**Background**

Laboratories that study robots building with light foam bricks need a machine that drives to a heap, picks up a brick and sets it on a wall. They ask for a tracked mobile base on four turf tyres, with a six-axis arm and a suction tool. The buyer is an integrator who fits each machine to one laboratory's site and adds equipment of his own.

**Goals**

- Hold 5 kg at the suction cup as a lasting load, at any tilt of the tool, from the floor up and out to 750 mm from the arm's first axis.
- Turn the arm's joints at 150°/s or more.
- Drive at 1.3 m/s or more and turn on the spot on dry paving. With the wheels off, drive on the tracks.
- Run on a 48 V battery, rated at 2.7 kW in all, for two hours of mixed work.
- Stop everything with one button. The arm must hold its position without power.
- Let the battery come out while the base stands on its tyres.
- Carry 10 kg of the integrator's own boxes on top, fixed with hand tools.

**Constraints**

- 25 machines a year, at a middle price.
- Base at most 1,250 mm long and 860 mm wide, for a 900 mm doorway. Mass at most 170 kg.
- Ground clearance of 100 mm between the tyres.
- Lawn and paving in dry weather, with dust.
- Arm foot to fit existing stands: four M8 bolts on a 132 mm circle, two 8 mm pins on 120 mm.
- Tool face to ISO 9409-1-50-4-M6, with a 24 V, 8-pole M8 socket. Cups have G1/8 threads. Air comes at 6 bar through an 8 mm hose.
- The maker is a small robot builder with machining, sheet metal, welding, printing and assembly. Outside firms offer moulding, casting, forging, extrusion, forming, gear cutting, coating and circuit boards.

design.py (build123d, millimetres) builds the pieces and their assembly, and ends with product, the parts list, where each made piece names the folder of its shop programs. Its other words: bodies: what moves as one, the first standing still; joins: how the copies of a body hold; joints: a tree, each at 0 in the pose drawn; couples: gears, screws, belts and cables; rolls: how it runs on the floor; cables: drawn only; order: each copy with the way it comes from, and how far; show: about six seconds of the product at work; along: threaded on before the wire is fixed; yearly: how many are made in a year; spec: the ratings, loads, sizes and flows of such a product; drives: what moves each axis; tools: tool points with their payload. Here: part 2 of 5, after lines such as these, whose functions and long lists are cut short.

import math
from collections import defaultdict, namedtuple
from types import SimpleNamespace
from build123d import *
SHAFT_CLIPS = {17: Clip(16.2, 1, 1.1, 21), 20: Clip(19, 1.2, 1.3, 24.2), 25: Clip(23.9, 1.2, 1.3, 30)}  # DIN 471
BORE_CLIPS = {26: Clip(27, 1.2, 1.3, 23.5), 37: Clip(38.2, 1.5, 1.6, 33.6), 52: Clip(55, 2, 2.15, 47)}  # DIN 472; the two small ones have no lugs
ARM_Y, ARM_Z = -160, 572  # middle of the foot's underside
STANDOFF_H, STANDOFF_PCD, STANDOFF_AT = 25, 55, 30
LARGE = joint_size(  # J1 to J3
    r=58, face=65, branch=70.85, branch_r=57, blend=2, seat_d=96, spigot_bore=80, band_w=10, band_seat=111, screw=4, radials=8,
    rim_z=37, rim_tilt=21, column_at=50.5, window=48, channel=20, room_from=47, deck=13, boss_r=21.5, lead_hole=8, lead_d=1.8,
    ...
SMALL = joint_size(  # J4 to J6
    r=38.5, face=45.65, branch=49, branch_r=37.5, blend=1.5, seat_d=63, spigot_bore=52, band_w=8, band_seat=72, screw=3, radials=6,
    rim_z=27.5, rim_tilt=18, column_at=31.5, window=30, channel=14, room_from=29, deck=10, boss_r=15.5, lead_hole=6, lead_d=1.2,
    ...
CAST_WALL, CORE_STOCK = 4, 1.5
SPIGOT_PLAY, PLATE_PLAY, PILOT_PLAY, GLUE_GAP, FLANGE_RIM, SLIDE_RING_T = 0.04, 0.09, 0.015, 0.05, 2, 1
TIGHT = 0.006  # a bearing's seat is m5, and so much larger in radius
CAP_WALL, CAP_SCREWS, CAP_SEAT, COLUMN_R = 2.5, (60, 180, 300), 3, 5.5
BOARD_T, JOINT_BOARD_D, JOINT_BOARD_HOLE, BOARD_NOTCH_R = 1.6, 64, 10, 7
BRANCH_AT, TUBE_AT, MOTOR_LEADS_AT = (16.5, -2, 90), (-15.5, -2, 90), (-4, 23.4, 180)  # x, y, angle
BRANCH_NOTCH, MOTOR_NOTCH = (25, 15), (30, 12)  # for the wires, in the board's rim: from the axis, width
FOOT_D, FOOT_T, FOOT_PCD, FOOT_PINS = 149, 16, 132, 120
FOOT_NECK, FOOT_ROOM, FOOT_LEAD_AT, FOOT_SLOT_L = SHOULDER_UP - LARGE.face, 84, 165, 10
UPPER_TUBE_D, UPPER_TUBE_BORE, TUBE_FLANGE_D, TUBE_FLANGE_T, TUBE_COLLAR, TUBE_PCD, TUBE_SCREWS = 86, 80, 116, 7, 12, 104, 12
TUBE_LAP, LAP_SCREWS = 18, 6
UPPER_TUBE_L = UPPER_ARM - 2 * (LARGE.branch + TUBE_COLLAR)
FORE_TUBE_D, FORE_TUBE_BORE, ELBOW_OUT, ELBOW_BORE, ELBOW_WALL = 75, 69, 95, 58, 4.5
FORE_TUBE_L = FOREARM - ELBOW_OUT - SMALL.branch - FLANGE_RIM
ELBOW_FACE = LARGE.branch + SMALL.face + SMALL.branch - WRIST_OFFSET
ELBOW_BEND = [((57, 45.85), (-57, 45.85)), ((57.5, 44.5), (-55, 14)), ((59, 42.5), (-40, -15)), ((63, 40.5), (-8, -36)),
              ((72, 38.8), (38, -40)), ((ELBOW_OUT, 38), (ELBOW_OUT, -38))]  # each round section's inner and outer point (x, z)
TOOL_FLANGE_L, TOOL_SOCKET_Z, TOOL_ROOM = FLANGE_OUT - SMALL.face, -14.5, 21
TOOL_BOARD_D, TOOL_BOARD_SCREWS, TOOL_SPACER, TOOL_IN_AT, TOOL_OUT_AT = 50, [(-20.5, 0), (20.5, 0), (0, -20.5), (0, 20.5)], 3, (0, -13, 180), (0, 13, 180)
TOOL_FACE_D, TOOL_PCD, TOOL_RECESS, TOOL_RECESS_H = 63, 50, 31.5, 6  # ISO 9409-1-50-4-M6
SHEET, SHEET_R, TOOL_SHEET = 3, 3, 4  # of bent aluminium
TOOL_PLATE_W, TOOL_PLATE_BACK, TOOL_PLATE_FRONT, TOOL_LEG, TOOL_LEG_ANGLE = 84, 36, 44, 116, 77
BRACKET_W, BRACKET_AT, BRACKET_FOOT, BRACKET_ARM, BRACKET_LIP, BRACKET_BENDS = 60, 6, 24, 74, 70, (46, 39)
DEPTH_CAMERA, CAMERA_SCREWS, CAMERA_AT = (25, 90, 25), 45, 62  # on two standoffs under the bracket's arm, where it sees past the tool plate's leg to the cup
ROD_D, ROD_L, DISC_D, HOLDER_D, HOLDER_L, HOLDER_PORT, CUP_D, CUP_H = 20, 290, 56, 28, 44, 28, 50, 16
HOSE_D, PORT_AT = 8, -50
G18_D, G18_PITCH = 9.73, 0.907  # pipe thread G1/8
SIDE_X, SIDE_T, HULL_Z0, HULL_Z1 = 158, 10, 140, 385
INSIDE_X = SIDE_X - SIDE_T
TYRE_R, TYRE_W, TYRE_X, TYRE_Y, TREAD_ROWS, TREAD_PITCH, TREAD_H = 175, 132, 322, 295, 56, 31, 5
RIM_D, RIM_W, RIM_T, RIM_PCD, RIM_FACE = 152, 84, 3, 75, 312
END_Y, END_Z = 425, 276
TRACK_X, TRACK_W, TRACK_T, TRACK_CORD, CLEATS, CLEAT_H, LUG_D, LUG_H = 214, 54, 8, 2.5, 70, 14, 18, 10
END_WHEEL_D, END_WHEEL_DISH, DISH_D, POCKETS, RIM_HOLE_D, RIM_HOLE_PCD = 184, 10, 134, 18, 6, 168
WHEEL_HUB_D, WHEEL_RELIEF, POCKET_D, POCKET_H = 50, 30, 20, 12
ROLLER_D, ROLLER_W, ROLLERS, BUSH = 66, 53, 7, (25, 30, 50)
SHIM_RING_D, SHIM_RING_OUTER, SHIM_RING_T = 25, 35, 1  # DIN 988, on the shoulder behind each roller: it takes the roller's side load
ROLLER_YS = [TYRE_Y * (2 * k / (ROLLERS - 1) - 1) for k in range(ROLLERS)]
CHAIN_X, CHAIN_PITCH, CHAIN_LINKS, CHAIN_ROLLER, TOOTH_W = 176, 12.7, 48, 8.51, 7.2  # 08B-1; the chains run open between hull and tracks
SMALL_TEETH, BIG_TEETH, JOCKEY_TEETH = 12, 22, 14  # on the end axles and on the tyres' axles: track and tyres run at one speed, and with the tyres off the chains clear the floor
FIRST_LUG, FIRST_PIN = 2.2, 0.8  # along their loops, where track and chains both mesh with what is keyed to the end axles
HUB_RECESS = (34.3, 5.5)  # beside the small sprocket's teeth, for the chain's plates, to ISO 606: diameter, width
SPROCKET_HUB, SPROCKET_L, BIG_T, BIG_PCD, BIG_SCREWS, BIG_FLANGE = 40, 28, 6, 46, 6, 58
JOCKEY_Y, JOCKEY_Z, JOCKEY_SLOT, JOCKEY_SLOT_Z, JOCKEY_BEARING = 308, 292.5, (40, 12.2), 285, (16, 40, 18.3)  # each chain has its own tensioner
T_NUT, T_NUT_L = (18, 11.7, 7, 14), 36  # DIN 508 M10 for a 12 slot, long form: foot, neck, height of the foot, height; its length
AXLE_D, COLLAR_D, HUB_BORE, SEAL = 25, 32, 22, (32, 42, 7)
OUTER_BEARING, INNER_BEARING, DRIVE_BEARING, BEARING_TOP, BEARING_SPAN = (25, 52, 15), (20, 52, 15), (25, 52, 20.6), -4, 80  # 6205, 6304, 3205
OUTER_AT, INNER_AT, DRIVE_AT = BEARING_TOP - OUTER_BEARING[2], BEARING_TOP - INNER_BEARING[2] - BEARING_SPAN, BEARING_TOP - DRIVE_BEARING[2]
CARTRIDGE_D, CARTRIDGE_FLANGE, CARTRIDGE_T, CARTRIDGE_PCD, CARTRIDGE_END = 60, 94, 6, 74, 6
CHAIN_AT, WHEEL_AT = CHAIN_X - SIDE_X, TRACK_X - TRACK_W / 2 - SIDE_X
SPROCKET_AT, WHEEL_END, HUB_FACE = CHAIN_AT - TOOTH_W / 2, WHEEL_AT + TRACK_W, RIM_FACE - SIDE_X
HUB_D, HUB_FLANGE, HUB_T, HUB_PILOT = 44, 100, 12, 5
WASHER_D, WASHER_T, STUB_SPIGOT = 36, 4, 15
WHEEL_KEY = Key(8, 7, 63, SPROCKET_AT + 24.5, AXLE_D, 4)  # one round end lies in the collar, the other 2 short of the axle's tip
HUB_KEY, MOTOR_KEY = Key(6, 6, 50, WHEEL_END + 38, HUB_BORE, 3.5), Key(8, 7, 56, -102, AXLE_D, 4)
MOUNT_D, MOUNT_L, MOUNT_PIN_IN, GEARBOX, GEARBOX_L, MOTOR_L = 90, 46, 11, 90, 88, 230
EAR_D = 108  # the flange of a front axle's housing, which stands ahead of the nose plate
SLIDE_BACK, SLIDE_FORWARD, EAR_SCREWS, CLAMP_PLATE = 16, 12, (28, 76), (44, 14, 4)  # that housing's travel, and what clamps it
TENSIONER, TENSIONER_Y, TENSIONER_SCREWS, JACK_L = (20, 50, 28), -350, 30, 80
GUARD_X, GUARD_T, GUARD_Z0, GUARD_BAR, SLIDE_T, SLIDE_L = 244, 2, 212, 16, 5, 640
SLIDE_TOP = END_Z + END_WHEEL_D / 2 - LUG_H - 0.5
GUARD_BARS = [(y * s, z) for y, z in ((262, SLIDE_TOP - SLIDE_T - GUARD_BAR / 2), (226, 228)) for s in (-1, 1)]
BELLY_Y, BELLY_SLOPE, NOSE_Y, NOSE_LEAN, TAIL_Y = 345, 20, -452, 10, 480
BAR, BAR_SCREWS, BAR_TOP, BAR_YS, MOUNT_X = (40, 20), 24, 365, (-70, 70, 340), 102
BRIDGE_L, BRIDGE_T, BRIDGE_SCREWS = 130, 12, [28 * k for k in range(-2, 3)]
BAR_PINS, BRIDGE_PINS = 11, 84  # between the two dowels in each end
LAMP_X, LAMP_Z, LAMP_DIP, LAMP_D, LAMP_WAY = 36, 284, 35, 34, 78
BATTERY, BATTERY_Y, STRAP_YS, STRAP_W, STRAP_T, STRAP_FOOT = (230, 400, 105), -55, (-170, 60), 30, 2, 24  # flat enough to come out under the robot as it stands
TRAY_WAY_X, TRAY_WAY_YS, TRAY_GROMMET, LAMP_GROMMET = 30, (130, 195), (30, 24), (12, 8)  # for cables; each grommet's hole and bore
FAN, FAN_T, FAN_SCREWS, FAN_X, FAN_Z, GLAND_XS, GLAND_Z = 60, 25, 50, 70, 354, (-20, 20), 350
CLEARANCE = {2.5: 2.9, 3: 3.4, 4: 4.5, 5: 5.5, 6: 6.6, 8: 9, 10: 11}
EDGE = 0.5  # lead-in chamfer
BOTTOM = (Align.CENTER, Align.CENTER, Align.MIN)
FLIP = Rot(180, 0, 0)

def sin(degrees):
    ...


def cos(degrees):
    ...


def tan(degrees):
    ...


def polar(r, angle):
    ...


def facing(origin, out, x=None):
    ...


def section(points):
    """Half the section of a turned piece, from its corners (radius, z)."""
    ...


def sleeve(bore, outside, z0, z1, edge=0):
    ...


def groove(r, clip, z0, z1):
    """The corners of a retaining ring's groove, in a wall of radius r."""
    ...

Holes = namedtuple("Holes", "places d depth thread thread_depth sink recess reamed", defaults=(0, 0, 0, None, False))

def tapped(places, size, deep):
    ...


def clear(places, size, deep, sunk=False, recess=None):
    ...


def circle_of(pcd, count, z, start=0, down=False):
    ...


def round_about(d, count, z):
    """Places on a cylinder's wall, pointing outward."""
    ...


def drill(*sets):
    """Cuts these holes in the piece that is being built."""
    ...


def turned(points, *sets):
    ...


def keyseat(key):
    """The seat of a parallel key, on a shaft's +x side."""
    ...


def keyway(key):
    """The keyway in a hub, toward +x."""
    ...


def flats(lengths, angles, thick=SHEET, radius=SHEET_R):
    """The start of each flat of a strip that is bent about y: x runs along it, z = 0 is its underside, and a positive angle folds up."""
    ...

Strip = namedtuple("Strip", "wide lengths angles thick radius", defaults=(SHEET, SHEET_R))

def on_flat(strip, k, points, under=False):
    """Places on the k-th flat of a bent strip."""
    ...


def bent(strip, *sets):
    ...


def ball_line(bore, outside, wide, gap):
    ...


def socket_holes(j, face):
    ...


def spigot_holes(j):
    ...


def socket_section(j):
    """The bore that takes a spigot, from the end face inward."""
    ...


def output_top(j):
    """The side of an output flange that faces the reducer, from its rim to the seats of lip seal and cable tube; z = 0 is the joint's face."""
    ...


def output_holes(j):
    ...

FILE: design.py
def make_joint_board():
    with BuildPart() as board:
        with BuildSketch():
            Circle(JOINT_BOARD_D / 2)
            Circle(JOINT_BOARD_HOLE / 2, mode=Mode.SUBTRACT)
            with Locations(*[polar(JOINT_BOARD_D / 2, a) for a in CAP_SCREWS]):
                Circle(BOARD_NOTCH_R + 1.5, mode=Mode.SUBTRACT)  # clears the cap's pillars
            with Locations((BRANCH_NOTCH[0], BRANCH_AT[1])):
                RectangleRounded(20, BRANCH_NOTCH[1], 1.5, align=(Align.MIN, Align.CENTER), mode=Mode.SUBTRACT)
            with Locations((MOTOR_LEADS_AT[0], MOTOR_NOTCH[0])):
                RectangleRounded(MOTOR_NOTCH[1], 20, 1, align=(Align.CENTER, Align.MIN), mode=Mode.SUBTRACT)
            with PolarLocations(STANDOFF_PCD / 2, 3, STANDOFF_AT):
                Circle(1.6, mode=Mode.SUBTRACT)
        extrude(amount=BOARD_T)
    return board.part


# ---------------------------------------------------------------- foot, links and tool
FOOT_SECTION = [(FOOT_ROOM / 2, 0), (FOOT_ROOM / 2, -FOOT_NECK, 1), (FOOT_D / 2, -FOOT_NECK, EDGE),
                (FOOT_D / 2, FOOT_T - FOOT_NECK, 1.5), (LARGE.r - 0.5, FOOT_T - FOOT_NECK), *output_top(LARGE)]
FOOT_BOLTS = Holes(circle_of(FOOT_PCD, 4, FOOT_T - FOOT_NECK, 45), 8.5, FOOT_T, recess=(14, 8))
FOOT_DOWEL = Holes(circle_of(FOOT_PINS, 1, -FOOT_NECK, 270, down=True), 8.03, 9, reamed=True)
FOOT_LEAD = Holes([facing((*polar(FOOT_D / 2, FOOT_LEAD_AT), FOOT_T / 2 - FOOT_NECK), (*polar(1, FOOT_LEAD_AT), 0))], 10, 34)


def make_arm_foot():
    with BuildPart() as foot:
        revolve(section(FOOT_SECTION), Axis.Z)
        with BuildSketch(Plane.XY.offset(-FOOT_NECK)), Locations((0, FOOT_PINS / 2)):
            SlotOverall(FOOT_SLOT_L, FOOT_DOWEL.d, rotation=90)
        extrude(amount=FOOT_DOWEL.depth, mode=Mode.SUBTRACT)
        drill(output_holes(LARGE), FOOT_BOLTS, FOOT_DOWEL, FOOT_LEAD)
    return foot.part


def make_cord_grip():
    """A rubber sleeve, squeezed between the lead and its hole."""
    r = FOOT_LEAD.d / 2 + 0.15
    return turned([(3.5, -16), (r, -16, 0.8), (r, 0), (6.5, 0), (6.5, 2, 0.8), (3.5, 2)])


def lap_places(d, z):
    return round_about(d, LAP_SCREWS, z)


def tube_holes(d, bore, length):
    return clear(lap_places(d, TUBE_LAP / 2) + lap_places(d, length - TUBE_LAP / 2), 3, (d - bore) / 2 + 0.5, sunk=True)


TUBE_FLANGE_SECTION = [(35, -3, EDGE), ((LARGE.seat_d - SPIGOT_PLAY) / 2, -3, EDGE), ((LARGE.seat_d - SPIGOT_PLAY) / 2, 0), (TUBE_FLANGE_D / 2, 0, EDGE),
                       (TUBE_FLANGE_D / 2, TUBE_FLANGE_T, 1), (UPPER_TUBE_D / 2 + 4, TUBE_FLANGE_T), (UPPER_TUBE_D / 2 + 0.3, TUBE_COLLAR),
                       (UPPER_TUBE_BORE / 2 - 0.1, TUBE_COLLAR), (UPPER_TUBE_BORE / 2 - 0.1, TUBE_COLLAR + TUBE_LAP, 1), (35, TUBE_COLLAR + TUBE_LAP, EDGE)]
TUBE_FLANGE_HOLES = clear(circle_of(TUBE_PCD, TUBE_SCREWS, TUBE_FLANGE_T, 15), 4, TUBE_FLANGE_T)
TUBE_FLANGE_THREADS = tapped(lap_places(UPPER_TUBE_BORE, TUBE_COLLAR + TUBE_LAP / 2), 3, 5.5)
UPPER_TUBE_SECTION = sleeve(UPPER_TUBE_BORE, UPPER_TUBE_D, 0, UPPER_TUBE_L, EDGE)
UPPER_TUBE_HOLES = tube_holes(UPPER_TUBE_D, UPPER_TUBE_BORE, UPPER_TUBE_L)
FORE_TUBE_HOLES = tube_holes(FORE_TUBE_D, FORE_TUBE_BORE, FORE_TUBE_L)
FORE_SPIGOT = FORE_TUBE_BORE / 2 - 0.1
COUPLING_SECTION = [(SMALL.spigot_bore / 2, -SMALL.spigot_h, EDGE), ((SMALL.seat_d - SPIGOT_PLAY) / 2, -SMALL.spigot_h, EDGE), ((SMALL.seat_d - SPIGOT_PLAY) / 2, 0),
                    (SMALL.r - 0.5, 0, 0.3), (SMALL.r - 0.5, FLANGE_RIM, 0.3), (FORE_SPIGOT, FLANGE_RIM), (FORE_SPIGOT, FLANGE_RIM + TUBE_LAP, 1),
                    (ELBOW_BORE / 2, FLANGE_RIM + TUBE_LAP, EDGE), (ELBOW_BORE / 2, FLANGE_RIM + 3), (SMALL.spigot_bore / 2, FLANGE_RIM)]
COUPLING_THREADS = tapped(lap_places(FORE_TUBE_BORE, FLANGE_RIM + TUBE_LAP / 2), 3, 6)


def make_tube_flange():
    return turned(TUBE_FLANGE_SECTION, TUBE_FLANGE_HOLES, TUBE_FLANGE_THREADS)


def make_upper_arm_tube():
    return turned(UPPER_TUBE_SECTION, UPPER_TUBE_HOLES)


def make_forearm_tube():
    return turned(sleeve(FORE_TUBE_BORE, FORE_TUBE_D, 0, FORE_TUBE_L), FORE_TUBE_HOLES)


def make_forearm_coupling():
    return turned(COUPLING_SECTION, spigot_holes(SMALL), COUPLING_THREADS)


ELBOW_SOCKET, ELBOW_SPIGOT = Pos(0, 0, ELBOW_FACE), facing((ELBOW_OUT, 0, 0), (1, 0, 0), (0, 0, 1))
ELBOW_THREADS = tapped([ELBOW_SPIGOT * p for p in lap_places(FORE_TUBE_BORE, TUBE_LAP / 2)], 3, 6)
ELBOW_DIMPLE = Holes([facing((-36.5, 0, -19), (-1, 0, -1))], 8, 2)


def elbow_bend(wall):
    with BuildPart() as bend:
        for k, (inner, outer) in enumerate(ELBOW_BEND):
            inner, outer = Vector(inner[0], 0, inner[1]), Vector(outer[0], 0, outer[1])
            plane = Plane((inner + outer) / 2, x_dir=inner - outer, z_dir=(inner - outer).cross(Vector(0, 1, 0)))
            last = k == len(ELBOW_BEND) - 1
            with BuildSketch(plane.offset(-1 if wall and k == 0 else 0)):
                Circle(ELBOW_BORE / 2 - 1 if wall and last else (inner - outer).length / 2 - wall)
        loft()
    return bend.part


def elbow_room(past=1):
    bend = elbow_bend(ELBOW_WALL)
    with BuildPart() as room:
        add(bend)
        with BuildSketch(Plane(ELBOW_SOCKET).offset(past)):
            Circle(LARGE.seat_d / 2 - CORE_STOCK)
        extrude(amount=-past - 18)
        with BuildSketch(Plane(ELBOW_SPIGOT).offset(TUBE_LAP + past)):
            Circle(ELBOW_BORE / 2)
        extrude(amount=-TUBE_LAP - past - 12)
    return room.part


def make_elbow():
    outside, room = elbow_bend(0), elbow_room()
    neck = turned(sleeve(0, LARGE.band_seat, -LARGE.band_w - 0.5, 0))
    spigot, socket = turned([(0, 0), (FORE_SPIGOT, 0), (FORE_SPIGOT, TUBE_LAP, 1), (0, TUBE_LAP)]), turned(socket_section(LARGE))
    with BuildPart() as piece:
        add(outside)
        with Locations(ELBOW_SOCKET):
            add(neck)
        with Locations(ELBOW_SPIGOT):
            add(spigot)
        add(room, mode=Mode.SUBTRACT)
        with Locations(ELBOW_SOCKET):
            add(socket, mode=Mode.SUBTRACT)
        drill(socket_holes(LARGE, ELBOW_SOCKET), ELBOW_THREADS, ELBOW_DIMPLE)
    return piece.part


TOOL_FLANGE_SECTION = [(0, -TOOL_ROOM), (28, -TOOL_ROOM), (28, -SMALL.spigot_h - 0.5), (SMALL.seat_d / 2, -SMALL.spigot_h - 0.5), (SMALL.seat_d / 2, 0, EDGE), (SMALL.band_seat / 2, 0, 0.3),
                       (SMALL.band_seat / 2, -SMALL.band_w - 0.5), (SMALL.branch_r, -SMALL.band_w - 0.5, 0.3), (SMALL.branch_r, -30, 2), (TOOL_FACE_D / 2, -30),
                       (TOOL_FACE_D / 2, -TOOL_FLANGE_L, EDGE), (TOOL_RECESS / 2, -TOOL_FLANGE_L, EDGE), (TOOL_RECESS / 2, TOOL_RECESS_H - TOOL_FLANGE_L), (0, TOOL_RECESS_H - TOOL_FLANGE_L)]
TOOL_THREADS = tapped(circle_of(TOOL_PCD, 4, -TOOL_FLANGE_L, 45, down=True), 6, 9.5)
TOOL_PIN = Holes(circle_of(TOOL_PCD, 1, -TOOL_FLANGE_L, 90, down=True), 6, 7, reamed=True)
TOOL_SOCKET = tapped([facing((0, SMALL.branch_r, TOOL_SOCKET_Z), (0, 1, 0))], 8, 10.5)
TOOL_BOARD_THREADS = tapped([Pos(x, y, -TOOL_ROOM) for x, y in TOOL_BOARD_SCREWS], 3, 6.5)


def make_tool_flange():
    return turned(TOOL_FLANGE_SECTION, socket_holes(SMALL, Pos()), TOOL_THREADS, TOOL_PIN, TOOL_SOCKET, TOOL_BOARD_THREADS)


def make_tool_socket():
    return turned([(0, -7), (4, -7), (4, 0), (5.5, 0), (5.5, 3), (4, 3), (4, 9), (2.8, 9), (2.8, 3), (0, 3)])


def make_dust_cap(d, z0, z1):
    """For a socket's nose of this diameter and height."""
    return turned([(d / 2, z0), (d / 2 + 1.5, z0), (d / 2 + 1.5, z1 + 1.5, 0.8), (0, z1 + 1.5), (0, z1), (d / 2, z1)])


def make_tool_board():
    return round_plate(TOOL_BOARD_D, BOARD_T, Holes([Pos(x, y, BOARD_T) for x, y in TOOL_BOARD_SCREWS], 3.2, BOARD_T))


def make_board_spacer():
    return turned(sleeve(3.2, 6, 0, TOOL_SPACER))


TOOL_PLATE = Strip(TOOL_PLATE_W, (TOOL_PLATE_BACK + TOOL_PLATE_FRONT, TOOL_LEG), (-TOOL_LEG_ANGLE,), TOOL_SHEET, TOOL_SHEET)
TOOL_PLATE_SCREWS = clear(on_flat(TOOL_PLATE, 0, [(TOOL_PLATE_BACK + x, y) for x, y in (polar(TOOL_PCD / 2, a) for a in range(45, 360, 90))], under=True), 6, TOOL_SHEET)
TOOL_PLATE_HOLES = (TOOL_PLATE_SCREWS, clear(on_flat(TOOL_PLATE, 0, [(TOOL_PLATE_BACK, 0)]), 8, TOOL_SHEET), Holes(on_flat(TOOL_PLATE, 0, [(TOOL_PLATE_BACK, TOOL_PCD / 2)]), 6.2, TOOL_SHEET),
                    clear(on_flat(TOOL_PLATE, 1, [(BRACKET_AT + 10, y) for y in (-18, 18)]), 4, TOOL_SHEET))
CAMERA_BRACKET = Strip(BRACKET_W, (BRACKET_FOOT, BRACKET_ARM, BRACKET_LIP), (BRACKET_BENDS[0], -BRACKET_BENDS[1]), TOOL_SHEET, TOOL_SHEET)
BRACKET_SCREWS = clear(on_flat(CAMERA_BRACKET, 0, [(10, y) for y in (-18, 18)]), 4, TOOL_SHEET)
BRACKET_CAMERA_SCREWS = clear(on_flat(CAMERA_BRACKET, 1, [(CAMERA_AT, y * CAMERA_SCREWS / 2) for y in (-1, 1)]), 4, TOOL_SHEET)
CAMERA_THREADS = Holes([Pos(0, y * CAMERA_SCREWS / 2) for y in (-1, 1)], 4, 8, 4, 8)


def make_tool_plate():
    return bent(TOOL_PLATE, *TOOL_PLATE_HOLES)


def make_camera_bracket():
    return bent(CAMERA_BRACKET, BRACKET_SCREWS, BRACKET_CAMERA_SCREWS)


def make_depth_camera():
    """Its back lies on z = 0; three lenses look along -z, at the cup."""
    with BuildPart() as camera:
        Box(*DEPTH_CAMERA, align=(Align.CENTER, Align.CENTER, Align.MAX))
        fillet(camera.edges().filter_by(Axis.Z), 10)
        lenses = [Pos(0, y, -DEPTH_CAMERA[2]) * FLIP for y in (-28, 0, 28)]
        drill(CAMERA_THREADS._replace(thread=0), Holes(lenses, 12, 2))
    return camera.part


ROD_SECTION = sleeve(0, ROD_D, -ROD_L, 0, 1)
ROD_THREADS = tapped([Pos(), Pos(0, 0, -ROD_L) * FLIP], 8, 16)
HOLDER_SECTION = sleeve(0, HOLDER_D, -HOLDER_L, 0, 1.5)
HOLDER_STUD = tapped([Pos()], 8, 12)
HOLDER_CUP = tapped([Pos(0, 0, -HOLDER_L) * FLIP], G18_D, 9)._replace(depth=HOLDER_L - HOLDER_PORT + 4)
HOLDER_SIDE = tapped([facing((HOLDER_D / 2, 0, -HOLDER_PORT), (1, 0, 0))], G18_D, 8)._replace(depth=HOLDER_D / 2)


def make_tool_rod():
    return turned(ROD_SECTION, ROD_THREADS)


def make_cup_holder():
    return turned(HOLDER_SECTION, HOLDER_STUD, HOLDER_CUP, HOLDER_SIDE)


def round_plate(d, thick, *holes):
    with BuildPart() as plate:
        with BuildSketch():
            Circle(d / 2)
        extrude(amount=thick)
        drill(*holes)
    return plate.part


def make_guard_disc():
    return round_plate(DISC_D, SHEET, clear([Pos(0, 0, SHEET)], 8, SHEET))


def make_stud():
    return turned(sleeve(0, 8, -25, 0, 0.6))


def make_cup_fitting():
    return turned([(2, 7), (G18_D / 2, 7, 0.5), (G18_D / 2, 0), (9, 0), (9, -6), (2, -6)])


def make_suction_cup():
    r = CUP_D / 2
    return turned([(9, -2), (13, -2), (14, -7), (r - 2, 4 - CUP_H), (r, 2 - CUP_H), (r, -CUP_H), (r - 2, -CUP_H), (9, -10), (2, -9), (2, -6), (9, -6)])


def make_hose_fitting():
    return turned([(2.5, -6), (G18_D / 2, -6, 0.5), (G18_D / 2, 0), (7, 0), (7, 14), (6, 14), (6, 18), (HOSE_D / 2 + 0.05, 18), (HOSE_D / 2 + 0.05, 3), (2.5, 3)])


def make_cable_tie(d):
    with BuildPart() as tie:
        revolve(section(sleeve(d, d + 2.4, -2.4, 2.4)), Axis.Z)
        with Locations((d / 2 + 3, 0)):
            Box(5, 6, 7)
    return tie.part


# ---------------------------------------------------------------- running gear
def tangents(wheels):
    """For a loop that runs clockwise round wheels (x, y, radius): the outward normal of the run that leaves each."""
    pairs = zip(wheels, wheels[1:] + wheels[:1])
    return [math.degrees(math.atan2(b[1] - a[1], b[0] - a[0]) + math.acos((a[2] - b[2]) / math.dist(a[:2], b[:2]))) for a, b in pairs]


def on_wheel(wheel, angle, grow=0):
    return Vector(wheel[:2]) + Vector(polar(wheel[2] + grow, angle))


def stations(wheels, count, begin, grow=0, link=0):
    """Even steps along the loop: the point, its outward normal, and the wheel that it lies on. A chain's links lie on a wheel as chords."""
    normals, parts = tangents(wheels), []
    for k, wheel in enumerate(wheels):
        wrap = (normals[k - 1] - normals[k]) % 360
        start, end = on_wheel(wheel, normals[k], grow), on_wheel(wheels[(k + 1) % len(wheels)], normals[k], grow)
        radius = link / 2 / math.asin(link / 2 / wheel[2]) if link else wheel[2] + grow
        parts += [(math.radians(wrap) * radius, k, wrap, None), ((end - start).length, k, start, end)]
    found, pitch = [], sum(part[0] for part in parts) / count
    for n in range(count):
        s = begin + n * pitch
        for length, k, a, b in parts:
            if s < length:
                angle = normals[k - 1] - a * s / length if b is None else normals[k]
                found.append((on_wheel(wheels[k], angle, grow), angle, k) if b is None else (a + (b - a) * (s / length), angle, None))
                break
            s -= length
    return found


def phase(found, k):
    """The angle of the middle station on wheel k."""
    angles = [angle for _, angle, wheel in found if wheel == k]
    return angles[len(angles) // 2]


def loop_face(wheels, grow):
    normals = tangents(wheels)
    with BuildSketch() as face:
        with BuildLine():
            for k, wheel in enumerate(wheels):
                middle = normals[k] + (normals[k - 1] - normals[k]) % 360 / 2
                ThreePointArc(*(on_wheel(wheel, angle, grow) for angle in (normals[k - 1], middle, normals[k])))
                Line(on_wheel(wheel, normals[k], grow), on_wheel(wheels[(k + 1) % len(wheels)], normals[k], grow))
        make_face()
    return face.sketch


def pitch_radius(teeth):
    return CHAIN_PITCH / 2 / sin(180 / teeth)


TRACK_WHEELS = [(-END_Y, END_Z, END_WHEEL_D / 2), (END_Y, END_Z, END_WHEEL_D / 2), (TYRE_Y, TYRE_R, ROLLER_D / 2), (-TYRE_Y, TYRE_R, ROLLER_D / 2)]
CHAIN_WHEELS = [(END_Y, END_Z, pitch_radius(SMALL_TEETH)), (TYRE_Y, TYRE_R, pitch_radius(BIG_TEETH)), (JOCKEY_Y, JOCKEY_Z, pitch_radius(JOCKEY_TEETH))]
LUGS, CHAIN_PINS = stations(TRACK_WHEELS, CLEATS, FIRST_LUG, TRACK_CORD), stations(CHAIN_WHEELS, CHAIN_LINKS, FIRST_PIN, link=CHAIN_PITCH)


def make_track():
    """Cleats outside; inside, a round lug under each, which goes into a pocket of an end wheel."""
    outside, inside = loop_face(TRACK_WHEELS, TRACK_T), loop_face(TRACK_WHEELS, 0)
    spots = [Pos(point) * Rot(0, 0, angle - 90) * Pos(0, -TRACK_CORD) for point, angle, _ in LUGS]
    with BuildPart() as track:
        with BuildSketch():
            add(outside)
            add(inside, mode=Mode.SUBTRACT)
        extrude(amount=TRACK_W / 2, both=True)
        with BuildSketch():
            with Locations(*spots):
                Polygon((-12.5, TRACK_T - 3), (12.5, TRACK_T - 3), (10.5, TRACK_T + CLEAT_H), (-10.5, TRACK_T + CLEAT_H), align=None)
        extrude(amount=TRACK_W / 2 - 2, both=True)
        with Locations(*[spot * Pos(0, 1 - LUG_H / 2) for spot in spots]):
            Cone(LUG_D / 2, LUG_D / 2 - 3, LUG_H + 2, rotation=(90, 0, 0))
    return track.part


def make_chain():
    pins = [point for point, _, _ in CHAIN_PINS]
    links = [Pos((a + b) / 2) * Rot(0, 0, math.degrees(math.atan2(b.Y - a.Y, b.X - a.X))) for a, b in zip(pins, pins[1:] + pins[:1])]
    with BuildSketch() as plate:
        SlotCenterToCenter(CHAIN_PITCH, 11.8)
    with BuildPart() as chain:
        for first, inner, outer in ((0, 3.9, 5.6), (1, 5.75, 7.25)):  # inner and outer links
            with BuildSketch(Plane.XY.offset(inner), Plane.XY.offset(-outer)):
                with Locations(*links[first::2]):
                    add(plate.sketch)
            extrude(amount=outer - inner)
        with Locations(*pins):
            Cylinder(CHAIN_ROLLER / 2, 9)
            Cylinder(2.2, 17)
    return chain.part


def toothed(teeth):
    """A sprocket's outline to ISO 606, with a gap at +x."""
    r, seat, angle = pitch_radius(teeth), CHAIN_ROLLER / 2 + 0.15, 66
    foot = (r - seat * cos(angle), seat * sin(angle))
    tip = (foot[0] + 7 * sin(angle), foot[1] + 7 * cos(angle))
    with BuildSketch() as gap:
        with BuildLine():
            ThreePointArc(foot, (r - seat, 0), (foot[0], -foot[1]))
            Polyline((foot[0], -foot[1]), (tip[0], -tip[1]), tip, foot)
        make_face()
    with BuildSketch() as outline:
        Circle(r + 2.6)
        with PolarLocations(0, teeth):
            add(gap.sketch, mode=Mode.SUBTRACT)
    return outline.sketch


BIG_HOLES = clear(circle_of(BIG_PCD, BIG_SCREWS, BIG_T), 6, BIG_T)
BIG_AT, JOCKEY_AT = CHAIN_AT - BIG_T / 2, CHAIN_AT - JOCKEY_BEARING[2] / 2
JOCKEY_TOP, JOCKEY_JOURNAL = JOCKEY_AT + JOCKEY_BEARING[2], (JOCKEY_BEARING[0] - 0.04) / 2
JOCKEY_STUB_SECTION = [(5.25, 0, 0.3), (15, 0, EDGE), (15, JOCKEY_AT - 2, EDGE), (11, JOCKEY_AT - 2), (11, JOCKEY_AT, 0.3), (JOCKEY_JOURNAL, JOCKEY_AT),
                       (JOCKEY_JOURNAL, JOCKEY_TOP - 0.5, EDGE), (5.25, JOCKEY_TOP - 0.5, 0.3)]


def make_small_sprocket():
    teeth, way = toothed(SMALL_TEETH), keyway(WHEEL_KEY)
    with BuildPart() as sprocket:
        extrude(teeth, amount=TOOTH_W)
        revolve(section(sleeve(0, SPROCKET_HUB, 0, SPROCKET_L, EDGE)), Axis.Z)
        revolve(section(sleeve(HUB_RECESS[0], SPROCKET_HUB, TOOTH_W, TOOTH_W + HUB_RECESS[1])), Axis.Z, mode=Mode.SUBTRACT)
        drill(Holes([Pos(0, 0, SPROCKET_L)], AXLE_D, SPROCKET_L))
        extrude(way, amount=SPROCKET_L, mode=Mode.SUBTRACT)
    return sprocket.part


def make_large_sprocket():
    teeth = toothed(BIG_TEETH)
    with BuildPart() as sprocket:
        extrude(teeth, amount=BIG_T)
        drill(Holes([Pos(0, 0, BIG_T)], COLLAR_D + 0.2, BIG_T), BIG_HOLES)
    return sprocket.part


def make_jockey_sprocket():
    """Its teeth, on the outer ring of its bearing."""
    teeth, (bore, outside, wide) = Pos(0, 0, (JOCKEY_BEARING[2] - TOOTH_W) / 2) * toothed(JOCKEY_TEETH), JOCKEY_BEARING
    with BuildPart() as sprocket:
        extrude(teeth, amount=TOOTH_W)
        revolve(section(sleeve(0, outside, wide / 2 - 6, wide / 2 + 6, 0.3)), Axis.Z)
        revolve(section([(0, 0), *ball_line(bore, outside, wide, 0.05), (0, wide)]), Axis.Z, mode=Mode.SUBTRACT)
    return sprocket.part


def make_jockey_stub():
    return turned(JOCKEY_STUB_SECTION)


TRACK_AT, SHIM_AT = TRACK_X - SIDE_X, WHEEL_AT - SHIM_RING_T
WHEEL_HUB_AT = SPROCKET_AT + SPROCKET_L  # the sprocket's hub reaches into the wheel
END_WHEEL_SECTION = [(AXLE_D / 2, WHEEL_HUB_AT, EDGE), (WHEEL_HUB_D / 2 + 2, WHEEL_HUB_AT), (WHEEL_HUB_D / 2 + 2, WHEEL_AT), (END_WHEEL_D / 2, WHEEL_AT, 1), (END_WHEEL_D / 2, WHEEL_END, 1),
                     (DISH_D / 2 + 6, WHEEL_END), (DISH_D / 2, WHEEL_END - END_WHEEL_DISH), (AXLE_D / 2, WHEEL_END - END_WHEEL_DISH, EDGE)]
LUG_POCKETS = Holes([Rot(0, 0, 180 / POCKETS) * p for p in round_about(END_WHEEL_D, POCKETS, TRACK_AT)], POCKET_D, POCKET_H)
WHEEL_RIM_HOLES = Holes(circle_of(RIM_HOLE_PCD, POCKETS, WHEEL_END, 180 / POCKETS), RIM_HOLE_D, 12)
LUG_GROOVE = [(ROLLER_D / 2 - deep, TRACK_AT + side * POCKET_D / 2) for deep, side in ((0, -1), (POCKET_H, -1), (POCKET_H, 1), (0, 1))]
ROLLER_BORE = BUSH[1] - 0.1  # tight on its bush; both are shut in between a shim and a washer or hub
ROLLER_SECTION = [(ROLLER_BORE / 2, TRACK_AT - ROLLER_W / 2, EDGE), (ROLLER_D / 2, TRACK_AT - ROLLER_W / 2, 1), *LUG_GROOVE,
                  (ROLLER_D / 2, TRACK_AT + ROLLER_W / 2, 1), (ROLLER_BORE / 2, TRACK_AT + ROLLER_W / 2, EDGE)]


def make_end_wheel():
    with BuildPart() as wheel:
        revolve(section(END_WHEEL_SECTION), Axis.Z)
        revolve(section(sleeve(WHEEL_HUB_D, DISH_D, WHEEL_AT, WHEEL_AT + WHEEL_RELIEF)), Axis.Z, mode=Mode.SUBTRACT)
        extrude(keyway(WHEEL_KEY), amount=WHEEL_END, mode=Mode.SUBTRACT)
        drill(LUG_POCKETS, WHEEL_RIM_HOLES)
    return wheel.part


def make_roller():
    return turned(ROLLER_SECTION)


def make_bush():
    return turned(sleeve(BUSH[0] + 0.06, BUSH[1], TRACK_AT - BUSH[2] / 2, TRACK_AT + BUSH[2] / 2, EDGE))


def make_shim_ring_ring():
    with BuildPart() as ring:
        with BuildSketch():
            Circle(SHIM_RING_OUTER / 2)
            Circle(SHIM_RING_D / 2 + 0.03, mode=Mode.SUBTRACT)  # the hole runs a little over the shaft
        extrude(amount=SHIM_RING_T)
    return ring.part


JOURNAL = (AXLE_D - 0.02) / 2  # g6 under hubs and bushes
STUB_SECTION = [(0, 1 - SIDE_T), (STUB_SPIGOT / 2 - 0.1, 1 - SIDE_T, EDGE), (STUB_SPIGOT / 2 - 0.1, 0), (16, 0, EDGE), (16, SHIM_AT, EDGE), (JOURNAL, SHIM_AT), (JOURNAL, WHEEL_END, 1), (0, WHEEL_END)]
STUB_THREADS = (tapped([Pos(0, 0, 1 - SIDE_T) * FLIP], 8, 18), tapped([Pos(0, 0, WHEEL_END)], 8, 18))
HOUSING_CLIP = BORE_CLIPS[OUTER_BEARING[1]]


def cartridge_section(back, flange):
    """back: the inboard face of its last bearing."""
    bore, spigot, end = OUTER_BEARING[1] / 2, (CARTRIDGE_D - SPIGOT_PLAY) / 2, back - CARTRIDGE_END
    return [(bore, end, 1), (spigot, end, 1), (spigot, 0), (flange / 2, 0, EDGE), (flange / 2, CARTRIDGE_T, 1), (18, CARTRIDGE_T, EDGE), (18, CARTRIDGE_T - 2),
            (SEAL[1] / 2, CARTRIDGE_T - 2), (SEAL[1] / 2, BEARING_TOP, EDGE), (bore, BEARING_TOP), *groove(bore, HOUSING_CLIP, back, back - HOUSING_CLIP.wide)]


AXLE_HOUSING, IDLER_HOUSING, DRIVE_HOUSING = cartridge_section(INNER_AT, CARTRIDGE_FLANGE), cartridge_section(INNER_AT, EAR_D), cartridge_section(DRIVE_AT, CARTRIDGE_FLANGE)
CARTRIDGE_HOLES = clear(circle_of(CARTRIDGE_PCD, 4, CARTRIDGE_T, 45), 6, CARTRIDGE_T, sunk=True)
IDLER_THREADS = tapped([Pos(sx * EAR_SCREWS[0] / 2, sy * EAR_SCREWS[1] / 2, CARTRIDGE_T) for sx in (-1, 1) for sy in (-1, 1)], 6, CARTRIDGE_T)  # its screws come from inside the hull, where a key reaches them
SPACER_SECTION = sleeve(46, OUTER_BEARING[1] - 0.1, INNER_AT + INNER_BEARING[2], OUTER_AT, 0.3)
MOUNT_FACE = -SIDE_T - MOUNT_L
MOUNT_SECTION = sleeve(CARTRIDGE_D, MOUNT_D, MOUNT_FACE, -SIDE_T, 1)
MOUNT_HOLES = clear(circle_of(CARTRIDGE_PCD, 4, -SIDE_T, 45), 6, MOUNT_L)
MOUNT_PINS = Holes([Pos(-CARTRIDGE_PCD / 2, 0, -SIDE_T), Pos(-CARTRIDGE_PCD / 2, 0, MOUNT_FACE) * FLIP], 7.98, MOUNT_PIN_IN, reamed=True)  # dowels take the motor's torque


def clipped_seat(bearing, at, r):
    """A bearing's seat, after its circlip's groove in a shaft of radius r."""
    clip, seat = SHAFT_CLIPS[bearing[0]], bearing[0] / 2 + TIGHT
    return [*groove(r, clip, at - clip.wide, at)[:3], (seat, at), (seat, at + bearing[2])]


# Both bearings are pressed on from the inboard end, by their inner rings; the shaft is relieved up to each seat. The gearbox is a drive axle's second bearing.
Axle = namedtuple("Axle", "section thread keys holes", defaults=((),))
TAIL_END, DRIVE_END = INNER_BEARING[0] / 2 - 0.01, MOUNT_FACE - GEARBOX_L + 6
TWO_SEATS = [(0, INNER_AT - 4), (TAIL_END, INNER_AT - 4, 1), *clipped_seat(INNER_BEARING, INNER_AT, TAIL_END), (AXLE_D / 2 - 0.1, INNER_AT + INNER_BEARING[2], 0.3),
             (AXLE_D / 2 - 0.1, OUTER_AT - 1), (AXLE_D / 2 + TIGHT, OUTER_AT), (AXLE_D / 2 + TIGHT, BEARING_TOP), (COLLAR_D / 2, BEARING_TOP, 0.8)]
WHEEL_TIP, HUB_TIP, HUB_JOURNAL = WHEEL_END - END_WHEEL_DISH - 0.5, HUB_FACE + HUB_PILOT - 0.5, (HUB_BORE - 0.02) / 2
WHEEL_JOURNAL = [(COLLAR_D / 2, SPROCKET_AT, EDGE), (JOURNAL, SPROCKET_AT), (JOURNAL, WHEEL_TIP, 1), (0, WHEEL_TIP)]
DRIVE_AXLE = Axle([(0, DRIVE_END), (JOURNAL, DRIVE_END, 1), *clipped_seat(DRIVE_BEARING, DRIVE_AT, JOURNAL), (COLLAR_D / 2, BEARING_TOP, 0.8), *WHEEL_JOURNAL],
                  tapped([Pos(0, 0, WHEEL_TIP)], 8, 18), (WHEEL_KEY, MOTOR_KEY))
IDLER_AXLE = Axle([*TWO_SEATS, *WHEEL_JOURNAL], DRIVE_AXLE.thread, (WHEEL_KEY,))
TYRE_AXLE = Axle([*TWO_SEATS, (COLLAR_D / 2, CARTRIDGE_T + 1), (BIG_FLANGE / 2, CARTRIDGE_T + 1, EDGE), (BIG_FLANGE / 2, BIG_AT, EDGE), (COLLAR_D / 2, BIG_AT), (COLLAR_D / 2, SHIM_AT, EDGE),
                  (JOURNAL, SHIM_AT), (JOURNAL, WHEEL_END, 0.3), (HUB_JOURNAL, WHEEL_END), (HUB_JOURNAL, HUB_TIP, 1), (0, HUB_TIP)],
                 tapped([Pos(0, 0, HUB_TIP)], 8, 18), (HUB_KEY,), [tapped(circle_of(BIG_PCD, BIG_SCREWS, BIG_AT), 6, BIG_AT - CARTRIDGE_T - 1)])


def axle(size):
    with BuildPart() as piece:
        revolve(section(size.section), Axis.Z)
        drill(size.thread, *size.holes)
        for key in size.keys:
            extrude(keyseat(key), amount=COLLAR_D / 2, mode=Mode.SUBTRACT)
    return piece.part


def make_drive_axle():
    return axle(DRIVE_AXLE)


def make_idler_axle():
    return axle(IDLER_AXLE)


def make_tyre_axle():
    return axle(TYRE_AXLE)


def make_roller_stub():
    return turned(STUB_SECTION, *STUB_THREADS)

def make_axle_housing():
    return turned(AXLE_HOUSING, CARTRIDGE_HOLES)


def make_idler_housing():
    return turned(IDLER_HOUSING, IDLER_THREADS)


def make_drive_housing():
    return turned(DRIVE_HOUSING, CARTRIDGE_HOLES)


def make_bearing_spacer():
    return turned(SPACER_SECTION)


def make_motor_mount():
    return turned(MOUNT_SECTION, MOUNT_HOLES, MOUNT_PINS)


END_WASHER_HOLE = clear([Pos(0, 0, WASHER_T)], 8, WASHER_T)
CLAMP_PLATE_HOLES = clear([Pos(side * EAR_SCREWS[0] / 2, 0, CLAMP_PLATE[2]) for side in (-1, 1)], 6, CLAMP_PLATE[2])


def make_end_washer():
    return round_plate(WASHER_D, WASHER_T, END_WASHER_HOLE)


def make_clamp_plate():
    with BuildPart() as plate:
        with BuildSketch():
            RectangleRounded(*CLAMP_PLATE[:2], 3)
        extrude(amount=CLAMP_PLATE[2])
        drill(CLAMP_PLATE_HOLES)
    return plate.part


JACK_AT = -17  # the jack screw's axis, from the side plate's inner face
TENSIONER_THREADS = tapped([Pos(0, side * TENSIONER_SCREWS / 2) for side in (-1, 1)], 6, 12)
JACK_THREAD = tapped([facing((TENSIONER[0] / 2, 0, JACK_AT), (1, 0, 0))], 8, TENSIONER[0])


def make_tensioner_block():
    with BuildPart() as block:
        Box(*TENSIONER, align=(Align.CENTER, Align.CENTER, Align.MAX))
        drill(TENSIONER_THREADS, JACK_THREAD)
    return block.part


HUB_SECTION = [(HUB_BORE / 2, WHEEL_END, EDGE), (HUB_D / 2, WHEEL_END, EDGE), (HUB_D / 2, HUB_FACE - HUB_T - 5), (HUB_D / 2 + 5, HUB_FACE - HUB_T), (HUB_FLANGE / 2, HUB_FACE - HUB_T, 1),
               (HUB_FLANGE / 2, HUB_FACE, 1), (HUB_D / 2 - 0.1, HUB_FACE), (HUB_D / 2 - 0.1, HUB_FACE + HUB_PILOT, 1), (HUB_BORE / 2, HUB_FACE + HUB_PILOT, EDGE)]
HUB_THREADS = tapped(circle_of(RIM_PCD, 4, HUB_FACE, 45), 8, HUB_T)
RIM_HOLES = clear(circle_of(RIM_PCD, 4, HUB_FACE + RIM_T, 45), 8, RIM_T)
TYRE_AT, TREAD_AT = TYRE_X - SIDE_X, 8


def make_wheel_hub():
    with BuildPart() as hub:
        revolve(section(HUB_SECTION), Axis.Z)
        extrude(keyway(HUB_KEY), amount=HUB_FACE + HUB_PILOT, mode=Mode.SUBTRACT)
        drill(HUB_THREADS)
    return hub.part


def make_rim():
    seat, flange, low, high = RIM_D / 2, RIM_D / 2 + 12, TYRE_AT - RIM_W / 2, TYRE_AT + RIM_W / 2
    corners = [(HUB_D / 2, HUB_FACE, EDGE), (seat - 2, HUB_FACE), (seat - 2, low - 2), (flange, low - 2), (flange, low), (seat, low), (seat, high), (flange, high),
               (flange, high + 2), (seat - 2, high + 2), (seat - 2, HUB_FACE + RIM_T), (HUB_D / 2, HUB_FACE + RIM_T)]
    return turned(corners, RIM_HOLES)


def tyre_line(wall):
    """The casing from bead to bead, as (radius, z) about its middle."""
    crown, side = TYRE_R - TREAD_H - wall, TYRE_W / 2 - wall
    half = [(RIM_D / 2 + 12, RIM_W / 2 - wall), (104, side - 9), (128, side - 0.5), (crown - 25, side - 2), (crown - 12.5, side - 13), (crown - 3.5, 29 - wall / 2)]
    return [(r, -z) for r, z in half] + [(crown, 0)] + half[::-1]


def make_tyre():
    """Turf tread: rows of five and of four chevron blocks, which all point the same way."""
    with BuildSketch(Plane.XZ) as casing:
        with BuildLine():
            outer, inner = Spline(*tyre_line(0)), Spline(*tyre_line(6))
            for end in (0, 1):
                Polyline(outer @ end, (RIM_D / 2, (outer @ end).Y), (RIM_D / 2, (inner @ end).Y), inner @ end)
        make_face()
    wide, long, peak = TREAD_PITCH / 2 - 1.8, 7.6, 2.8
    with BuildPart() as block:
        with BuildSketch(Plane.XY.offset(-3)):
            Polygon((-wide, -long - peak), (0, peak - long), (wide, -long - peak), (wide, long - peak), (0, long + peak), (-wide, long - peak), align=None)
        extrude(amount=3 + TREAD_H)
    blocks = []
    for row in range(TREAD_ROWS):
        for k in (-2, -1, 0, 1, 2) if row % 2 else (-1.5, -0.5, 0.5, 1.5):
            along = 0.5 + k * TREAD_PITCH / outer.length
            (r, z, _), (dr, dz, _) = outer @ along, outer % along
            sunk = 4 if abs(k) == 2 else 1.5 if abs(k) == 1.5 else 0.9  # the shoulder blocks are lower
            blocks.append(Rot(0, 0, 360 * row / TREAD_ROWS) * facing((r, 0, z), (dz, 0, -dr), (dr, 0, dz)) * Pos(0, 0, -sunk))
    with BuildPart() as tyre:
        revolve(casing.sketch, Axis.Z)
        with Locations(*blocks):
            add(block.part)
    return tyre.part


GEARBOX_THREADS = Holes(circle_of(CARTRIDGE_PCD, 4, MOUNT_FACE, 45), 6, 12, 6, 12)
MOTOR_AT = MOUNT_FACE - GEARBOX_L / 2


def sleeve_section(gap):
    low, high = MOUNT_FACE - GEARBOX_L + 2 - gap, MOUNT_FACE - 2 + gap
    return [(AXLE_D / 2, low), (20 + gap, low), (20 + gap, high), (AXLE_D / 2, high)]


def make_gearmotor_case():
    """Right-angle stage round the axle; along +x, planetary stage, servo motor, then brake and encoder."""
    with BuildPart() as case:
        with Locations((0, 0, MOTOR_AT)):
            Box(GEARBOX, GEARBOX, GEARBOX_L)
        chamfer(case.edges().filter_by(Axis.Z), 8)
        revolve(section(sleeve(0, CARTRIDGE_D - SPIGOT_PLAY, MOUNT_FACE - 1, MOUNT_FACE + 3, EDGE)), Axis.Z)
        with BuildSketch(Plane.YZ.offset(GEARBOX / 2)), Locations((0, MOTOR_AT)):
            Circle(36)
        extrude(amount=MOTOR_L)
        with BuildSketch(Plane.YZ.offset(GEARBOX / 2 + 60)), Locations((0, MOTOR_AT)):
            RectangleRounded(80, 80, 10)
        extrude(amount=120)
        revolve(section(sleeve_section(0.05)), Axis.Z, mode=Mode.SUBTRACT)
        drill(Holes([Pos(0, 0, MOUNT_FACE + 3)], 34, GEARBOX_L + 3), Holes([Pos(CARTRIDGE_PCD / 2, 0, MOUNT_FACE)], 8.1, 10), GEARBOX_THREADS._replace(thread=0))
    return case.part


def make_gearmotor_output():
    with BuildPart() as output:
        revolve(section(sleeve_section(0)), Axis.Z)
        extrude(keyway(MOTOR_KEY), amount=MOUNT_FACE - GEARBOX_L, mode=Mode.SUBTRACT)
    return output.part


GUARD_BAR_L, SLIDE_X0, SLIDE_X1, SLIDE_SCREW_X = GUARD_X - SIDE_X, SIDE_X + 5, GUARD_X - 1, SIDE_X + 22
GUARD_BAR_THREADS = (tapped([FLIP, Pos(0, 0, GUARD_BAR_L)], 6, 12), tapped([facing((GUARD_BAR / 2, 0, SLIDE_SCREW_X - SIDE_X), (1, 0, 0))], 4, 9))
GUARD_HOLES = clear([Pos(y, z, GUARD_T) for y, z in GUARD_BARS], 6, GUARD_T)
SLIDE_HOLES = clear([Pos(SLIDE_SCREW_X, y, SLIDE_T) for y, _ in GUARD_BARS[:2]], 4, SLIDE_T)


def make_guard_bar():
    with BuildPart() as bar:
        Box(GUARD_BAR, GUARD_BAR, GUARD_BAR_L, align=BOTTOM)
        drill(*GUARD_BAR_THREADS)
    return bar.part


def make_track_guard():
    with BuildPart() as guard:
        with BuildSketch() as blank:
            with Locations((0, GUARD_Z0)):
                Rectangle(2 * END_Y - 90, SLIDE_TOP + 3 - GUARD_Z0, align=(Align.CENTER, Align.MIN))
            with Locations((-END_Y, END_Z), (END_Y, END_Z)):
                Circle(END_WHEEL_D / 2 + 6, mode=Mode.SUBTRACT)
            fillet(blank.vertices(), 3)
        extrude(amount=GUARD_T)
        drill(GUARD_HOLES)
    return guard.part


def make_track_slide():
    with BuildPart() as slide:
        with BuildSketch(), Locations(((SLIDE_X0 + SLIDE_X1) / 2, 0)):
            RectangleRounded(SLIDE_X1 - SLIDE_X0, SLIDE_L, 8)
        extrude(amount=SLIDE_T)
        drill(SLIDE_HOLES)
    return slide.part


# ---------------------------------------------------------------- hull
NOSE_Z, TAIL_Z = (HULL_Z0 + (y - BELLY_Y) * tan(BELLY_SLOPE) for y in (-NOSE_Y, TAIL_Y))
NOSE_L, TAIL_L = (HULL_Z1 - NOSE_Z) / cos(NOSE_LEAN), HULL_Z1 - TAIL_Z
NOSE = facing((0, NOSE_Y, NOSE_Z), (0, -cos(NOSE_LEAN), -sin(NOSE_LEAN)), (1, 0, 0))
TAIL = facing((0, TAIL_Y, TAIL_Z), (0, 1, 0), (-1, 0, 0))
EDGE_XS = (-SIDE_X + SIDE_T / 2, SIDE_X - SIDE_T / 2)  # the screws into the side plates' edges
BELLY_BEND = SHEET_R * tan(BELLY_SLOPE / 2)
BELLY_PAN = Strip(2 * SIDE_X, ((-NOSE_Y - BELLY_Y) / cos(BELLY_SLOPE) - BELLY_BEND, 2 * (BELLY_Y - BELLY_BEND), (TAIL_Y - BELLY_Y) / cos(BELLY_SLOPE) - BELLY_BEND), (BELLY_SLOPE, BELLY_SLOPE))
BELLY = facing((0, BELLY_BEND - BELLY_Y, HULL_Z0 - SHEET), (0, 0, 1), (0, 1, 0)) * flats(*BELLY_PAN[1:])[1].inverse()
BELLY_MIDDLE = BELLY_Y - BELLY_BEND
BELLY_SCREWS = clear([p for k, xs in enumerate(([50], [BELLY_MIDDLE + y for y in (-240, -80, 80, 240)], [80])) for p in on_flat(BELLY_PAN, k, [(x, y) for x in xs for y in EDGE_XS], under=True)], 4, SHEET)
STRAP_X = BATTERY[0] / 2 + 18
STRAP_BOLTS = clear(on_flat(BELLY_PAN, 1, [(BELLY_MIDDLE + y, side * STRAP_X) for y in STRAP_YS for side in (-1, 1)], under=True), 6, SHEET)
NOSE_SCREWS = clear([Pos(x, up, SHEET) for x in EDGE_XS for up in (12, 135)], 4, SHEET)  # the upper ones clear the front axles' forks
TAIL_SCREWS = clear([Pos(x, up, SHEET) for x in EDGE_XS for up in (15, TAIL_L - 15)], 4, SHEET)
FASCIA_SCREWS = Holes([Pos(side * x, NOSE_L - down) * FLIP for x, down in ((110, 36), (80, 98)) for side in (-1, 1)], 4.6, SHEET)
FAN_HOLES = clear([Pos(side * FAN_X + dx * FAN_SCREWS / 2, FAN_Z - TAIL_Z + dy * FAN_SCREWS / 2, SHEET) for side in (-1, 1) for dx in (-1, 1) for dy in (-1, 1)], 4, SHEET)
LAMP_GROMMETS = Holes([Pos(side * LAMP_X, NOSE_L - LAMP_WAY, SHEET) for side in (-1, 1)], LAMP_GROMMET[0], SHEET)  # for the lamps' leads
GLAND_HOLES = Holes([Pos(x, GLAND_Z - TAIL_Z, SHEET) for x in GLAND_XS], 16.3, SHEET)
PLATE = facing((INSIDE_X, 0, 0), (1, 0, 0), (0, 1, 0))  # the side plate at +x: its x is the robot's y, its y the height
BAR_Z, BRIDGE_Z = BAR_TOP - BAR[1] / 2, BAR_TOP - BRIDGE_T / 2
FRAME_SCREWS = [(y + side * BAR_SCREWS / 2, BAR_Z) for y in BAR_YS for side in (-1, 1)] + [(ARM_Y + y, BRIDGE_Z) for y in BRIDGE_SCREWS]
TENSIONER_HOLES = [(TENSIONER_Y, END_Z + side * TENSIONER_SCREWS / 2) for side in (-1, 1)]
FRAME_PINS = ([(y, BAR_Z + side * BAR_PINS / 2) for y in BAR_YS for side in (-1, 1)], [(ARM_Y + side * BRIDGE_PINS / 2, BRIDGE_Z) for side in (-1, 1)])
AXLE_BORES = [(END_Y, END_Z), (-TYRE_Y, TYRE_R), (TYRE_Y, TYRE_R)]
EAR_SLOTS, EAR_SLOT_L = [((SLIDE_BACK - SLIDE_FORWARD) / 2 - END_Y, END_Z + side * EAR_SCREWS[1] / 2) for side in (-1, 1)], EAR_SCREWS[0] + SLIDE_BACK + SLIDE_FORWARD


def bolts_round(y, z):
    return [(y + dy, z + dz) for dy, dz in (polar(CARTRIDGE_PCD / 2, a) for a in range(45, 360, 90))]


def on_plate(points):
    return [Pos(y, z, SIDE_T) for y, z in points]


def into_edge(frame, holes, under):
    """Where a cover's screws enter the side plate's edge."""
    spots = [PLATE.inverse() * frame * p * Pos(0, 0, -under) for p in holes.places]
    return [p for p in spots if p.position.Z > 0]


PLATE_HOLES = (clear(on_plate(FRAME_SCREWS + TENSIONER_HOLES + GUARD_BARS + bolts_round(END_Y, END_Z)), 6, SIDE_T),
               Holes(on_plate([(y, TYRE_R) for y in ROLLER_YS[1:-1]]), STUB_SPIGOT, SIDE_T), tapped(on_plate(bolts_round(-TYRE_Y, TYRE_R) + bolts_round(TYRE_Y, TYRE_R)), 6, SIDE_T))
PLATE_PINS = [Holes(on_plate(points), d + 0.1, SIDE_T) for d, points in zip((4, 6, 8), (*FRAME_PINS, [(END_Y - CARTRIDGE_PCD / 2, END_Z)]))]
EDGE_THREADS = tapped(into_edge(BELLY, BELLY_SCREWS, SHEET) + into_edge(NOSE, NOSE_SCREWS, SHEET) + into_edge(TAIL, TAIL_SCREWS, SHEET), 4, 10.5)


def side_outline():
    with BuildSketch() as outline:
        Polygon((-BELLY_Y, HULL_Z0), (BELLY_Y, HULL_Z0), (TAIL_Y, TAIL_Z), (TAIL_Y, HULL_Z1), (NOSE_Y - NOSE_L * sin(NOSE_LEAN), HULL_Z1), (NOSE_Y, NOSE_Z), align=None)
        fillet(outline.vertices().group_by(Axis.Y)[0], SHEET_R)
    return outline.sketch


def make_side_plate():
    outline = side_outline()
    with BuildPart() as plate:
        with BuildSketch():
            add(outline)
            with Locations(*AXLE_BORES):
                Circle(CARTRIDGE_D / 2, mode=Mode.SUBTRACT)
            with Locations((SLIDE_BACK - END_Y - CARTRIDGE_D / 2, END_Z)):  # a fork: the front axle slides back to take the track, and forward to tension it
                SlotCenterToCenter(CARTRIDGE_D, CARTRIDGE_D + 0.3, mode=Mode.SUBTRACT)
            with Locations(*EAR_SLOTS):
                SlotCenterToCenter(EAR_SLOT_L, CLEARANCE[6], mode=Mode.SUBTRACT)
            with Locations((-JOCKEY_Y, JOCKEY_SLOT_Z), (JOCKEY_Y, JOCKEY_SLOT_Z)):
                RectangleRounded(JOCKEY_SLOT[1], JOCKEY_SLOT[0] + T_NUT_L + 4, 2, mode=Mode.SUBTRACT)
        extrude(amount=SIDE_T)
        drill(*PLATE_HOLES, *PLATE_PINS, EDGE_THREADS)
    return plate.part


def make_belly_pan():
    return bent(BELLY_PAN, BELLY_SCREWS, STRAP_BOLTS)


def make_nose_plate():
    with BuildPart() as plate:
        with BuildSketch():
            RectangleRounded(2 * SIDE_X, NOSE_L, 2, align=(Align.CENTER, Align.MIN))
            with Locations((0, NOSE_L - 45)), GridLocations(14, 0, 9, 1):
                SlotOverall(40, 6, rotation=90, mode=Mode.SUBTRACT)  # air inlet behind the fascia
        extrude(amount=SHEET)
        drill(NOSE_SCREWS, FASCIA_SCREWS, LAMP_GROMMETS)
    return plate.part


def make_tail_plate():
    with BuildPart() as plate:
        with BuildSketch():
            RectangleRounded(2 * SIDE_X, TAIL_L, 2, align=(Align.CENTER, Align.MIN))
            with Locations((-FAN_X, FAN_Z - TAIL_Z), (FAN_X, FAN_Z - TAIL_Z)):
                for up, long in ((-18, 36), (-9, 52), (0, 56), (9, 52), (18, 36)):  # fan grilles
                    with Locations((0, up)):
                        SlotOverall(long, 5.5, mode=Mode.SUBTRACT)
        extrude(amount=SHEET)
        drill(TAIL_SCREWS, FAN_HOLES, GLAND_HOLES)
    return plate.part


def end_places(ys, z):
    return [facing((side * INSIDE_X, y, z), (side, 0, 0)) for side in (-1, 1) for y in ys]


BAR_ENDS = tapped(end_places((-BAR_SCREWS / 2, BAR_SCREWS / 2), -BAR[1] / 2), 6, 12)
